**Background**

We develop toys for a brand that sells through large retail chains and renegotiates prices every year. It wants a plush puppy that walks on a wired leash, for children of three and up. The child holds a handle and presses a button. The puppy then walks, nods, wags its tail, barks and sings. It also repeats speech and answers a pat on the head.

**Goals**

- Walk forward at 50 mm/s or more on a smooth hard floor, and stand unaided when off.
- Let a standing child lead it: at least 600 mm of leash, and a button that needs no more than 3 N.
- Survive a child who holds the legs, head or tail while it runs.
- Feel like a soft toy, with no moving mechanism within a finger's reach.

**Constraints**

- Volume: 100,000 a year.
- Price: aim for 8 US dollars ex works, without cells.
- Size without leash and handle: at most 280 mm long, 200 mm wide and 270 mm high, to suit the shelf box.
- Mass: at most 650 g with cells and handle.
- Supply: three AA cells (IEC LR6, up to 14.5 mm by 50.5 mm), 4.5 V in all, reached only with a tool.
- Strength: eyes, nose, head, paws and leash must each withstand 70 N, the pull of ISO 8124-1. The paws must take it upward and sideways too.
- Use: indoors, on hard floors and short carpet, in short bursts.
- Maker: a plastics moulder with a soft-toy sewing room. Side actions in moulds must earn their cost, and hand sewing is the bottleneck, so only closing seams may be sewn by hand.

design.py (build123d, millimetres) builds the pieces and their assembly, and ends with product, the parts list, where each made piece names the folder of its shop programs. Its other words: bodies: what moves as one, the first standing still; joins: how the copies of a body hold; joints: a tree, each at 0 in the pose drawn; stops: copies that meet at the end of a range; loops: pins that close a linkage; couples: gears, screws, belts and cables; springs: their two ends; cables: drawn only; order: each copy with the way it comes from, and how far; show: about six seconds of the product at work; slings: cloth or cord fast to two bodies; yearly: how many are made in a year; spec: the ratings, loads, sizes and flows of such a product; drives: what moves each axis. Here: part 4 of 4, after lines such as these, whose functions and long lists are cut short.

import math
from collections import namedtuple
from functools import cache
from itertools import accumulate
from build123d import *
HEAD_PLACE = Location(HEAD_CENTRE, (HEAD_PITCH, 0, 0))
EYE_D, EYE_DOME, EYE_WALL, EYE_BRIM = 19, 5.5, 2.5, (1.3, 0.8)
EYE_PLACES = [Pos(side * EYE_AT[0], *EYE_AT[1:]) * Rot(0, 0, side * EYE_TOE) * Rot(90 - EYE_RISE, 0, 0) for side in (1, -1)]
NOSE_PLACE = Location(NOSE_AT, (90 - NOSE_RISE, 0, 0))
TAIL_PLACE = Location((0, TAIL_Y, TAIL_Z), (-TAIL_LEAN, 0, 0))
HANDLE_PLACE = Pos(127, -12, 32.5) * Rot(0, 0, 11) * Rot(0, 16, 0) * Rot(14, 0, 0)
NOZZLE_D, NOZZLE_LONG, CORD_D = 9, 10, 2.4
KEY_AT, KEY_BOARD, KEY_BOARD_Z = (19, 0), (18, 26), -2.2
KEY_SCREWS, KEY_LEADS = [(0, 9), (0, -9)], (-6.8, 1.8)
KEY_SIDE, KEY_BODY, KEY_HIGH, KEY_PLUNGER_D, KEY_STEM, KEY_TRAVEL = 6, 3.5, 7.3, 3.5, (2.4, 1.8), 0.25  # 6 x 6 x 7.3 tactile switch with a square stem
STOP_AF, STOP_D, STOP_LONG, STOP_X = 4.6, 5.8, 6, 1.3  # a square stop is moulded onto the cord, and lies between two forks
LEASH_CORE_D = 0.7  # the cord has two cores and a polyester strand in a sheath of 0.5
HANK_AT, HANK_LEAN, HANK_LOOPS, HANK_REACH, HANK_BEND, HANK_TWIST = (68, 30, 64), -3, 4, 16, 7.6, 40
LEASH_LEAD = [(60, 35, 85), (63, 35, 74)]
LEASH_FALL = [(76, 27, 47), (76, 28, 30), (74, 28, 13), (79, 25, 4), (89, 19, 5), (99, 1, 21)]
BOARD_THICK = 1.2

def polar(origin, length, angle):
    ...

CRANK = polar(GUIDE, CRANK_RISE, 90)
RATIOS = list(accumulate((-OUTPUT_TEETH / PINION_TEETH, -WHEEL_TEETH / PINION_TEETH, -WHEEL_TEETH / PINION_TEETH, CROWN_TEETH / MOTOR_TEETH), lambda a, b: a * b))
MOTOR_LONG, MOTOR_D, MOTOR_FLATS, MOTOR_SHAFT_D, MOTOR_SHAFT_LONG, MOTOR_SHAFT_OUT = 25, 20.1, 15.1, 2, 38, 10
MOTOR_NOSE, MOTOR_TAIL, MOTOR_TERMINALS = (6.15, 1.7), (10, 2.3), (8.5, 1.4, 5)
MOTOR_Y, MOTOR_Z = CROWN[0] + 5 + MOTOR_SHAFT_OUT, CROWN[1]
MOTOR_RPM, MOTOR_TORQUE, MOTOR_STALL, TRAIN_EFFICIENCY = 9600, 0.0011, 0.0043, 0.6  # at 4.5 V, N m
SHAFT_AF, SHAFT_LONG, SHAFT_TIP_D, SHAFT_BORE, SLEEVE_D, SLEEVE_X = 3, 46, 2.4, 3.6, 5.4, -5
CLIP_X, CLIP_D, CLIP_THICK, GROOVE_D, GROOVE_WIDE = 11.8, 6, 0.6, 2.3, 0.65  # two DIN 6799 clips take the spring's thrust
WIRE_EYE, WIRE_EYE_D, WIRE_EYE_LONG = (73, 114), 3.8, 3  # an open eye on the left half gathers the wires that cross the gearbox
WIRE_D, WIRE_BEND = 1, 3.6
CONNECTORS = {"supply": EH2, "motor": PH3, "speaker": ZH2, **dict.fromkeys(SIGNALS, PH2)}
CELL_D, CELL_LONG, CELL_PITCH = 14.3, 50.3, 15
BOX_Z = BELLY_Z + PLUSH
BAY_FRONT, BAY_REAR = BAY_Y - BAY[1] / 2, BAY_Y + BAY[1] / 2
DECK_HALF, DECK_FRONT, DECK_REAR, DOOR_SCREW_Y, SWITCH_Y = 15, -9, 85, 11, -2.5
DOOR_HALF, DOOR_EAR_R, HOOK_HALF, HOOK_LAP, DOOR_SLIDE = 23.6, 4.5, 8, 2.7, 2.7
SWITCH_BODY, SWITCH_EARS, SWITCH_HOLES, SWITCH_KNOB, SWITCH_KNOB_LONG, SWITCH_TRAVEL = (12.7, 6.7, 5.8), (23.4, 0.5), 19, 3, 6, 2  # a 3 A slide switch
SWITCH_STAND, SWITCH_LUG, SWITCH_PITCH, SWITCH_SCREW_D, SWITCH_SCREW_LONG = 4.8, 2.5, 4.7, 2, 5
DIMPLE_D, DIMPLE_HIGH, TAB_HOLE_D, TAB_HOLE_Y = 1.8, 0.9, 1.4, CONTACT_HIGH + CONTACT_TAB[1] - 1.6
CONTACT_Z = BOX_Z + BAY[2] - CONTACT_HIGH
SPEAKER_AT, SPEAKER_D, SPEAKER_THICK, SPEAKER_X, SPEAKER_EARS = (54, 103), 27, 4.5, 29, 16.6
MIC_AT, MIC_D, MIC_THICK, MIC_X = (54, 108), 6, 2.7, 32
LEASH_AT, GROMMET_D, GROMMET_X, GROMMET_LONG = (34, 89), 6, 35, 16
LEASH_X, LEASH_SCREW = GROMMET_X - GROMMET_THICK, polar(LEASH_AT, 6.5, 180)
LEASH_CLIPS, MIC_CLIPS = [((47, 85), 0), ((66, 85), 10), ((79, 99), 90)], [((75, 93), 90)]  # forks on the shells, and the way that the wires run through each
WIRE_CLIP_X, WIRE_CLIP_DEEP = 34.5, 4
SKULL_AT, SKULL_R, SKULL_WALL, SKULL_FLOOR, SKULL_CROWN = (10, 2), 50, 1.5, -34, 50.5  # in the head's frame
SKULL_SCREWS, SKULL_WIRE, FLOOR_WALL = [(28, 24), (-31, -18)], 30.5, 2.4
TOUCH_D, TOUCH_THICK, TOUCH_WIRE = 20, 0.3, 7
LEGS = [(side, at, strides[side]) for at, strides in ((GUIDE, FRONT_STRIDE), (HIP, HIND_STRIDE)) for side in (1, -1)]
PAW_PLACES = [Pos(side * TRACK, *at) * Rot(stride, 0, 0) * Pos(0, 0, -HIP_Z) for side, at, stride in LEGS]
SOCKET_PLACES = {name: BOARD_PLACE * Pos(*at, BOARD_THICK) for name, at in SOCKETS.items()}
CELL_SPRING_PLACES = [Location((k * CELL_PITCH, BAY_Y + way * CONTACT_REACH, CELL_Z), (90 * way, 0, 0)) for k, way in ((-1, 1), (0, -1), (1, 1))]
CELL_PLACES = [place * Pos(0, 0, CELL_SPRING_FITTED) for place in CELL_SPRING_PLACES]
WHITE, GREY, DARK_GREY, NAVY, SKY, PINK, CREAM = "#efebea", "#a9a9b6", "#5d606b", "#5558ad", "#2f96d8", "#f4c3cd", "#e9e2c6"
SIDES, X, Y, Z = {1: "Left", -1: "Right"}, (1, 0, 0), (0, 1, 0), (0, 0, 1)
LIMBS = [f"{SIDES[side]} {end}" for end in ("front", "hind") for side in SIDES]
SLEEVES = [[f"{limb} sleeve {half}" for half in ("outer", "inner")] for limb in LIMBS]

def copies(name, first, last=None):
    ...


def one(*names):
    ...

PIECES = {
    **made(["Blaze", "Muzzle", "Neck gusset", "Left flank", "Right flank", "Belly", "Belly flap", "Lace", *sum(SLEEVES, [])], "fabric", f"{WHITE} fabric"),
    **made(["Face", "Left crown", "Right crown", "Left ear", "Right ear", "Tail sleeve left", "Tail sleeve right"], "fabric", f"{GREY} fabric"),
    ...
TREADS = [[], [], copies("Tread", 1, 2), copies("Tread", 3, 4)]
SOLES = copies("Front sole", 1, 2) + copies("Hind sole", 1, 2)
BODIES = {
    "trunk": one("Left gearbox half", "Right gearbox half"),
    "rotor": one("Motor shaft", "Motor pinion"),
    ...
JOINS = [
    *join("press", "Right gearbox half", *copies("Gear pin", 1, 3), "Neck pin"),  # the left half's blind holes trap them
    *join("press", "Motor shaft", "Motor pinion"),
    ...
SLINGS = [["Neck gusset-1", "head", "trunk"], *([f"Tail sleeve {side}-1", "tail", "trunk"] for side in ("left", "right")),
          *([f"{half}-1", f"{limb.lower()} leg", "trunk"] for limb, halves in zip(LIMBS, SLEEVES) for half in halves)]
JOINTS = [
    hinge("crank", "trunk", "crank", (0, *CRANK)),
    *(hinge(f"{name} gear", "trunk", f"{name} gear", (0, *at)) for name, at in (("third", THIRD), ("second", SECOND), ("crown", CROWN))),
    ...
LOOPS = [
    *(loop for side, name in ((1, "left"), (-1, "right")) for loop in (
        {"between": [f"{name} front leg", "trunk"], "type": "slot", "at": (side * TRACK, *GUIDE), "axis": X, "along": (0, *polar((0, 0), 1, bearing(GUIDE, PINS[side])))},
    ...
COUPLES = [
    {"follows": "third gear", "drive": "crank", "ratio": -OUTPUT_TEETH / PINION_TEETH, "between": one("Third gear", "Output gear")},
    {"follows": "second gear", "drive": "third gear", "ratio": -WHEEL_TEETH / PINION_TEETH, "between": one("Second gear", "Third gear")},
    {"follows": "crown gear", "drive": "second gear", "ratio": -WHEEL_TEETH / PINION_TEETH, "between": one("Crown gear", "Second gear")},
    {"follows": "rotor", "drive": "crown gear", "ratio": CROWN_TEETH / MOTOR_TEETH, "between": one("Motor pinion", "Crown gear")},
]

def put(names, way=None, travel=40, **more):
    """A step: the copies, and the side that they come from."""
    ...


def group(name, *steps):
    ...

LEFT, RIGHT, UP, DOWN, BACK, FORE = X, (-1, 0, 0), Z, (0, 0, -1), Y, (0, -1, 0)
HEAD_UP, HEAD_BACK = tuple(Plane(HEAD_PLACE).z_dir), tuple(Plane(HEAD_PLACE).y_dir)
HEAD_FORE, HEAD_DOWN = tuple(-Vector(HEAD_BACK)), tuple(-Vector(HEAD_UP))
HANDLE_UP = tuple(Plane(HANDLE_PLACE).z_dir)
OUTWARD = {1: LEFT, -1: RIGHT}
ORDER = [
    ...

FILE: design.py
    put([*copies("Screw", 6, 8), "Short screw-10"], LEFT, 50), put([*copies("Screw", 9, 11), "Short screw-11"], RIGHT, 50),
    put("Head shell-1", LEFT, 60), put("Head shell-2", RIGHT, 60), put(copies("Screw", 12, 13), LEFT, 60), put(copies("Screw", 14, 15), RIGHT, 60), put("Touch plate", HEAD_UP, 10),
    *(put(name, tuple(Plane(TAIL_PLACE).z_dir)) for name in ("Tail core", "Tail filling")), *(put(f"{limb} filling", tuple(-Plane(place).z_dir), 60) for limb, place in zip(LIMBS, PAW_PLACES)),
    # Cells and door go in before the body's skin, whose flap covers them.
    put("Cell-1", DOWN, 30), put("Cell-2", DOWN, 30), put("Cell-3", DOWN, 30),
    put("Screw keeper", DOWN, 10), put("Battery door", path=[(0, -DOOR_SLIDE, 0), (0, 0, -20)]), put("Door screw", DOWN, 15),
    # The body's skin is sewn on the machine, empty, with its flap, bib and neck band. It is pulled on through the seam of the back, which is then closed by hand, and the band with it.
    group("body skin", put("Belly"),
          *(step for k, (side, _, _) in enumerate(LEGS) for step in (put(SLEEVES[k][1], OUTWARD[side], 40), put(SLEEVES[k][0], OUTWARD[side], 40))),
          put("Left flank", UP, 60), put("Right flank", UP, 60), put("Tail sleeve left", LEFT, 20), put("Tail sleeve right", RIGHT, 20),
          put("Belly flap", DOWN, 10), put(copies("Flap tape", 1, 2), UP, 10), put("Lace", FORE), put("Bib", FORE), put("Neck band", in_place="tied")),
    put("@body skin", in_place="opened"),
    # So is the head's, through the seam of the nape; its gusset is sewn into the body's neck by hand, under the neck band.
    put("Face filling", HEAD_FORE, 70), put("Crown filling", HEAD_BACK, 70),
    group("head skin", put("Face"), put("Blaze", HEAD_FORE), put("Muzzle", HEAD_FORE), put("Tongue", HEAD_DOWN, 10),
          *(step for k, (name, place) in enumerate(zip(("Eye-1", "Eye-2", "Nose-1"), (*EYE_PLACES, NOSE_PLACE))) for step in (
              put(name, tuple(Plane(HEAD_PLACE * place).z_dir), 15), put(f"Lock washer-{k + 1}", tuple(-Plane(HEAD_PLACE * place).z_dir), 15))),
          put("Neck gusset", HEAD_BACK, 90), put("Left crown", HEAD_BACK, 70), put("Right crown", HEAD_BACK, 70),
          *(put(f"{SIDES[side]} {layer}", OUTWARD[side]) for side in SIDES for layer in ("ear lining", "ear"))),
    put("@head skin", in_place="opened"),
    *(step for k, down in enumerate(tuple(-Plane(place).z_dir) for place in PAW_PLACES) for step in (
        *([group(f"sole {k + 1}", put(SOLES[k]), put(TREADS[k], tuple(-Vector(down)), 10))] if TREADS[k] else []),
        put(f"@sole {k + 1}" if TREADS[k] else SOLES[k], down, 15), put(f"Screw-{k + 16}", down, 15))),
    group("handle", put("Handle bottom"), group("key board", put("Key board"), put(["Key", "Key plunger"], HANDLE_UP, 10)), put("@key board", HANDLE_UP, 20),
          put(copies("Short screw", 3, 4), HANDLE_UP, 15), put(["Cord stop", "Paw button", "Toe pads", "Finger rest"], HANDLE_UP, 20), put("Handle top", HANDLE_UP, 20),
          put(copies("Short screw", 5, 9), tuple(-Vector(HANDLE_UP)), 15)),
    put("@handle", UP),
]


# ================================================================ wiring
def cable(d, finish, points, first, last, on_head=0):
    """A cable through points of the trunk, and then through some of the head; it leaves and arrives in the directions given."""
    points = [Vector(p) for p in points]
    ways = [Vector(first), *((b - p).normalized() + (p - a).normalized() for a, p, b in zip(points, points[1:], points[2:])), Vector(last)]
    return {"d": d, "finish": finish, "through": [["head" if k >= len(points) - on_head else "trunk", p, way.normalized()] for k, (p, way) in enumerate(zip(points, ways))]}


def plug_mouth(socket, pin):
    """Where the wire of a pin (1 or -1) leaves its plug on the main board."""
    kind = CONNECTORS[socket]
    return (SOCKET_PLACES[socket] * Pos(-pin * kind.span / 2, 0, kind.plug[2])).position


def lead(socket, pin, colour, *points, last, on_head=0, d=WIRE_D):
    """A wire from a plug on the main board."""
    return cable(d, f"{colour} plastic", [plug_mouth(socket, pin), *points], RIGHT, last, on_head)


def turn_back(socket, pin, way):
    """The half turn, up or down, that a wire makes as it leaves its plug."""
    x, y, z = plug_mouth(socket, pin)
    return [(x - WIRE_BEND, y, z + way * WIRE_BEND), (x, y, z + 2 * way * WIRE_BEND)]


def hank():
    """The slack of the leash: figures of eight side by side, and the cord wound round their waist."""
    points = []
    for k in range(2 * HANK_LOOPS):
        end = 1 if k % 2 else -1
        loop = Plane(Pos(HANK_AT) * Rot(0, HANK_LEAN, 0) * Pos(CORD_D * (k / 2 - HANK_LOOPS / 2), 0, end * (HANK_REACH - k % 3)) * Rot(0, 0, HANK_TWIST * (end > 0)))
        points += [loop.from_local_coords((0, y, end * z)) for y, z in (polar((0, 0), HANK_BEND, angle) for angle in range(-30, 211, 60))]
    waist = Plane(Pos(HANK_AT) * Rot(0, HANK_LEAN, 0))
    return points + [waist.from_local_coords((*polar((0, 0), HANK_BEND + 0.5, angle), 3 - angle / 90)) for angle in range(-150, 271, 60)]


def leash():
    nozzle, along = Plane(HANDLE_PLACE), Plane(HANDLE_PLACE).x_dir
    grommet = [(x, *LEASH_AT) for x in (LEASH_X, GROMMET_X + GROMMET_LONG)]
    return cable(CORD_D, f"{SKY} plastic", [*grommet, *LEASH_LEAD, *hank(), *LEASH_FALL, *(nozzle.from_local_coords((x, 0, 0)) for x in (-2 * NOZZLE_LONG, -NOZZLE_LONG, 0, STOP_X + STOP_LONG))], LEFT, along)


def key_lead(pin):
    """A core of the leash, from the stop in the handle to its hole in the key board."""
    handle = Plane(HANDLE_PLACE)
    way = [(STOP_X + STOP_LONG, pin * LEASH_CORE_D / 2, 0), (9.5, pin * 0.7, 0.3), (KEY_AT[0] + KEY_LEADS[0], pin * KEY_LEADS[1], KEY_BOARD_Z + BOARD_THICK)]
    return cable(LEASH_CORE_D, "blue plastic", [handle.from_local_coords(p) for p in way], handle.x_dir, handle.x_dir - handle.z_dir)


TAB_Z, PIN_Z, BRUSH_Y = CONTACT_Z + TAB_HOLE_Y, BOX_Z + SWITCH_STAND + SWITCH_BODY[2] + SWITCH_LUG / 2, MOTOR_Y + MOTOR_LONG - MOTOR_TERMINALS[2] / 2
TOUCH_WAY = [(HEAD_PLACE * Pos(0, SKULL_AT[0] + y, z)).position for y, z in ((SKULL_WIRE, SKULL_FLOOR - 5), (SKULL_WIRE, SKULL_FLOOR + 2), (SKULL_WIRE - 10, SKULL_FLOOR + 14), (TOUCH_WIRE, SKULL_CROWN - 10), (TOUCH_WIRE, SKULL_CROWN + TOUCH_THICK))]
FORK_X = WIRE_CLIP_X + WIRE_CLIP_DEEP - 1.3
MIC_LOOP = [(-29.5, 46, 92), (-31, 56, 89), (-34.5, 69, 88.5), (-FORK_X, *MIC_CLIPS[0][0]), (-34, 70, 98), (-30, 60, 98)]  # slack, so that the plug goes in before the shell closes

# Supply: three AA cells, 4.5 V and 2 A at most, through the 3 A slide switch (the red wires) to J1, and there through the transistor Q4, which blocks if the cells are put in backwards,
# and a resettable fuse that holds 0.5 A and trips by 1 A. The switch is the only stop: it cuts motor and board together.
# 4.5 V rail: the motor, 0.3 A walking, 0.9 A as the clutch slips and 1.4 A at the start, by the transistor Q1 with its flyback diode, on J2; the speaker, 0.17 A at its peaks, by the transistor Q3, on J3.
# The controller reads the motor's current on the shunt R12. After half a second over 0.6 A it rests the motor for ten, so that a held dog warms it by 0.3 W at most.
# 3.3 V rail, 30 mA, from the regulator U2: the controller U1 and its sound memory U3; the microphone, by the stage Q2, on J4;
# the touch plate, on a sensing pin, on J5; the key in the handle, on an input, by the two cores of the leash, on J6.
CABLES = [
    cable(WIRE_D, "red plastic", [(CELL_PITCH, BAY_FRONT, TAB_Z), (15.5, 12, 64), (13, 7, 60.5), (7, 3, 60.3), (SWITCH_PITCH, SWITCH_Y, PIN_Z)], FORE, FORE),
    lead("supply", 1, "red", *turn_back("supply", 1, -1), (-19, 26, 69), (-18, 14, 64), (-12, 7, 60), (-3, 4, 60), (0, SWITCH_Y, PIN_Z), last=FORE),
    lead("supply", -1, "black", *turn_back("supply", -1, -1), (-20, 39, 68), (-18, 55, 67), (-CELL_PITCH, BAY_REAR, TAB_Z), last=BACK),
    *(lead("motor", pin, colour, *turn_back("motor", pin, -1), (-18, 62 + pin, 71), (-14.4, BRUSH_Y - 2 + pin, 74.5), (-12.6, BRUSH_Y + pin, MOTOR_Z - 2 + 2 * pin),
           (-MOTOR_FLATS / 2 - MOTOR_TERMINALS[1], BRUSH_Y + pin, MOTOR_Z + 2.5 * pin), last=(2, 0, 1)) for pin, colour in ((1, "red"), (-1, "black"))),
    *(lead("speaker", pin, "yellow", *turn_back("speaker", pin, 1), *((x, WIRE_EYE[0] - 0.6, WIRE_EYE[1] + 0.3 + 0.55 * pin) for x in (-6, 8)),
           (20, 62 + 2 * pin, 117), (26.3, SPEAKER_AT[0] + 3 * pin, SPEAKER_AT[1] + 9), last=(1, 0, -1)) for pin in (1, -1)),
    *(lead("microphone", pin, "white", (-29, 45 + pin, 99), *((x + 0.55 * pin, y, z) for x, y, z in MIC_LOOP), (-28.6, 55 - pin, 102),
           (MIC_THICK - MIC_X + WIRE_D / 2, MIC_AT[0] - pin, MIC_AT[1] - 1), last=UP) for pin in (1, -1)),
    lead("touch", 1, "green", (-30, 34, 106), (-28, 27, 112), (-19, 24, 122), (-17, 25, 131), (-14.5, 28.5, 139), (-8, 33.5, 144.5), *TOUCH_WAY, last=HEAD_UP, on_head=len(TOUCH_WAY)),
    *(lead("leash", pin, "blue", *turn_back("leash", pin, 1), *((x, WIRE_EYE[0] + 0.7, WIRE_EYE[1] + 0.4 * pin) for x in (-6, 8)), (29, 78 + 0.4 * pin, 110),
           *((FORK_X + 0.4 * pin, *polar(at, run, way)) for at, way in LEASH_CLIPS[::-1] for run in (2, -2)), (31, 41, 87 - 0.4 * pin), (29.3, 36.5, 88.5 - 0.4 * pin),
           (LEASH_X, LEASH_AT[0], LEASH_AT[1] - pin * LEASH_CORE_D / 2), last=LEFT, d=LEASH_CORE_D) for pin in (1, -1)),
    leash(), key_lead(1), key_lead(-1),
]

GEARING, TOY_PULL = abs(RATIOS[-1]), 70
product = {
    "name": "Plush walking puppy with a wired leash", "yearly": 100000, "pieces": PIECES, "bodies": BODIES, "joins": JOINS, "joints": JOINTS, "loops": LOOPS, "couples": COUPLES,
    "slings": SLINGS, "springs": [{"copy": "Clutch spring-1", "from": ["crank", (-CLIP_X, *CRANK)], "to": ["crank", (SLEEVE_X, *CRANK)]},
                                  *({"copy": f"Cell spring-{k}", "from": ["trunk", foot.position], "to": ["trunk", cell.position]} for k, (foot, cell) in enumerate(zip(CELL_SPRING_PLACES, CELL_PLACES), 1))],
    "cables": CABLES, "order": ORDER,
    "stops": [*({"joint": "switch", "at": at, "between": one("Switch knob", "Slide switch")} for at in (-SWITCH_TRAVEL, 0)),
              {"joint": "button", "at": KEY_TRAVEL, "between": one("Key plunger", "Key")}],
    "drives": [{"joint": "crank", "by": one("Motor", "Motor shaft"), "rated": MOTOR_TORQUE * GEARING * TRAIN_EFFICIENCY, "peak": MOTOR_STALL * GEARING * TRAIN_EFFICIENCY, "speed": 6 * MOTOR_RPM / GEARING}],
    "show": [{"move": {"button": KEY_TRAVEL}, "seconds": 0.3}, {"move": {"button": 0}, "seconds": 0.3}, {"move": {"crank": -8 * 360}, "seconds": 5.6, "steady": True}],
    "spec": {"grams": 459 + 70, "size": [None, 250, 240], "volts": 4.5,
             "loads": [*({"on": name, "newtons": TOY_PULL, "way": Plane(HEAD_PLACE * place).z_dir, "at": (HEAD_PLACE * place * Pos(0, 0, EYE_DOME)).position}
                         for name, place in zip(("Eye-1", "Eye-2", "Nose-1"), (*EYE_PLACES, NOSE_PLACE))),
                       {"on": "Grommet-1", "newtons": TOY_PULL, "way": LEFT}, {"on": "Head shell-1", "newtons": TOY_PULL, "way": HEAD_DOWN},
                       {"on": "Hind sole-1", "newtons": TOY_PULL, "way": LEFT}, {"on": "Front sole-1", "newtons": TOY_PULL, "way": UP}]},
}
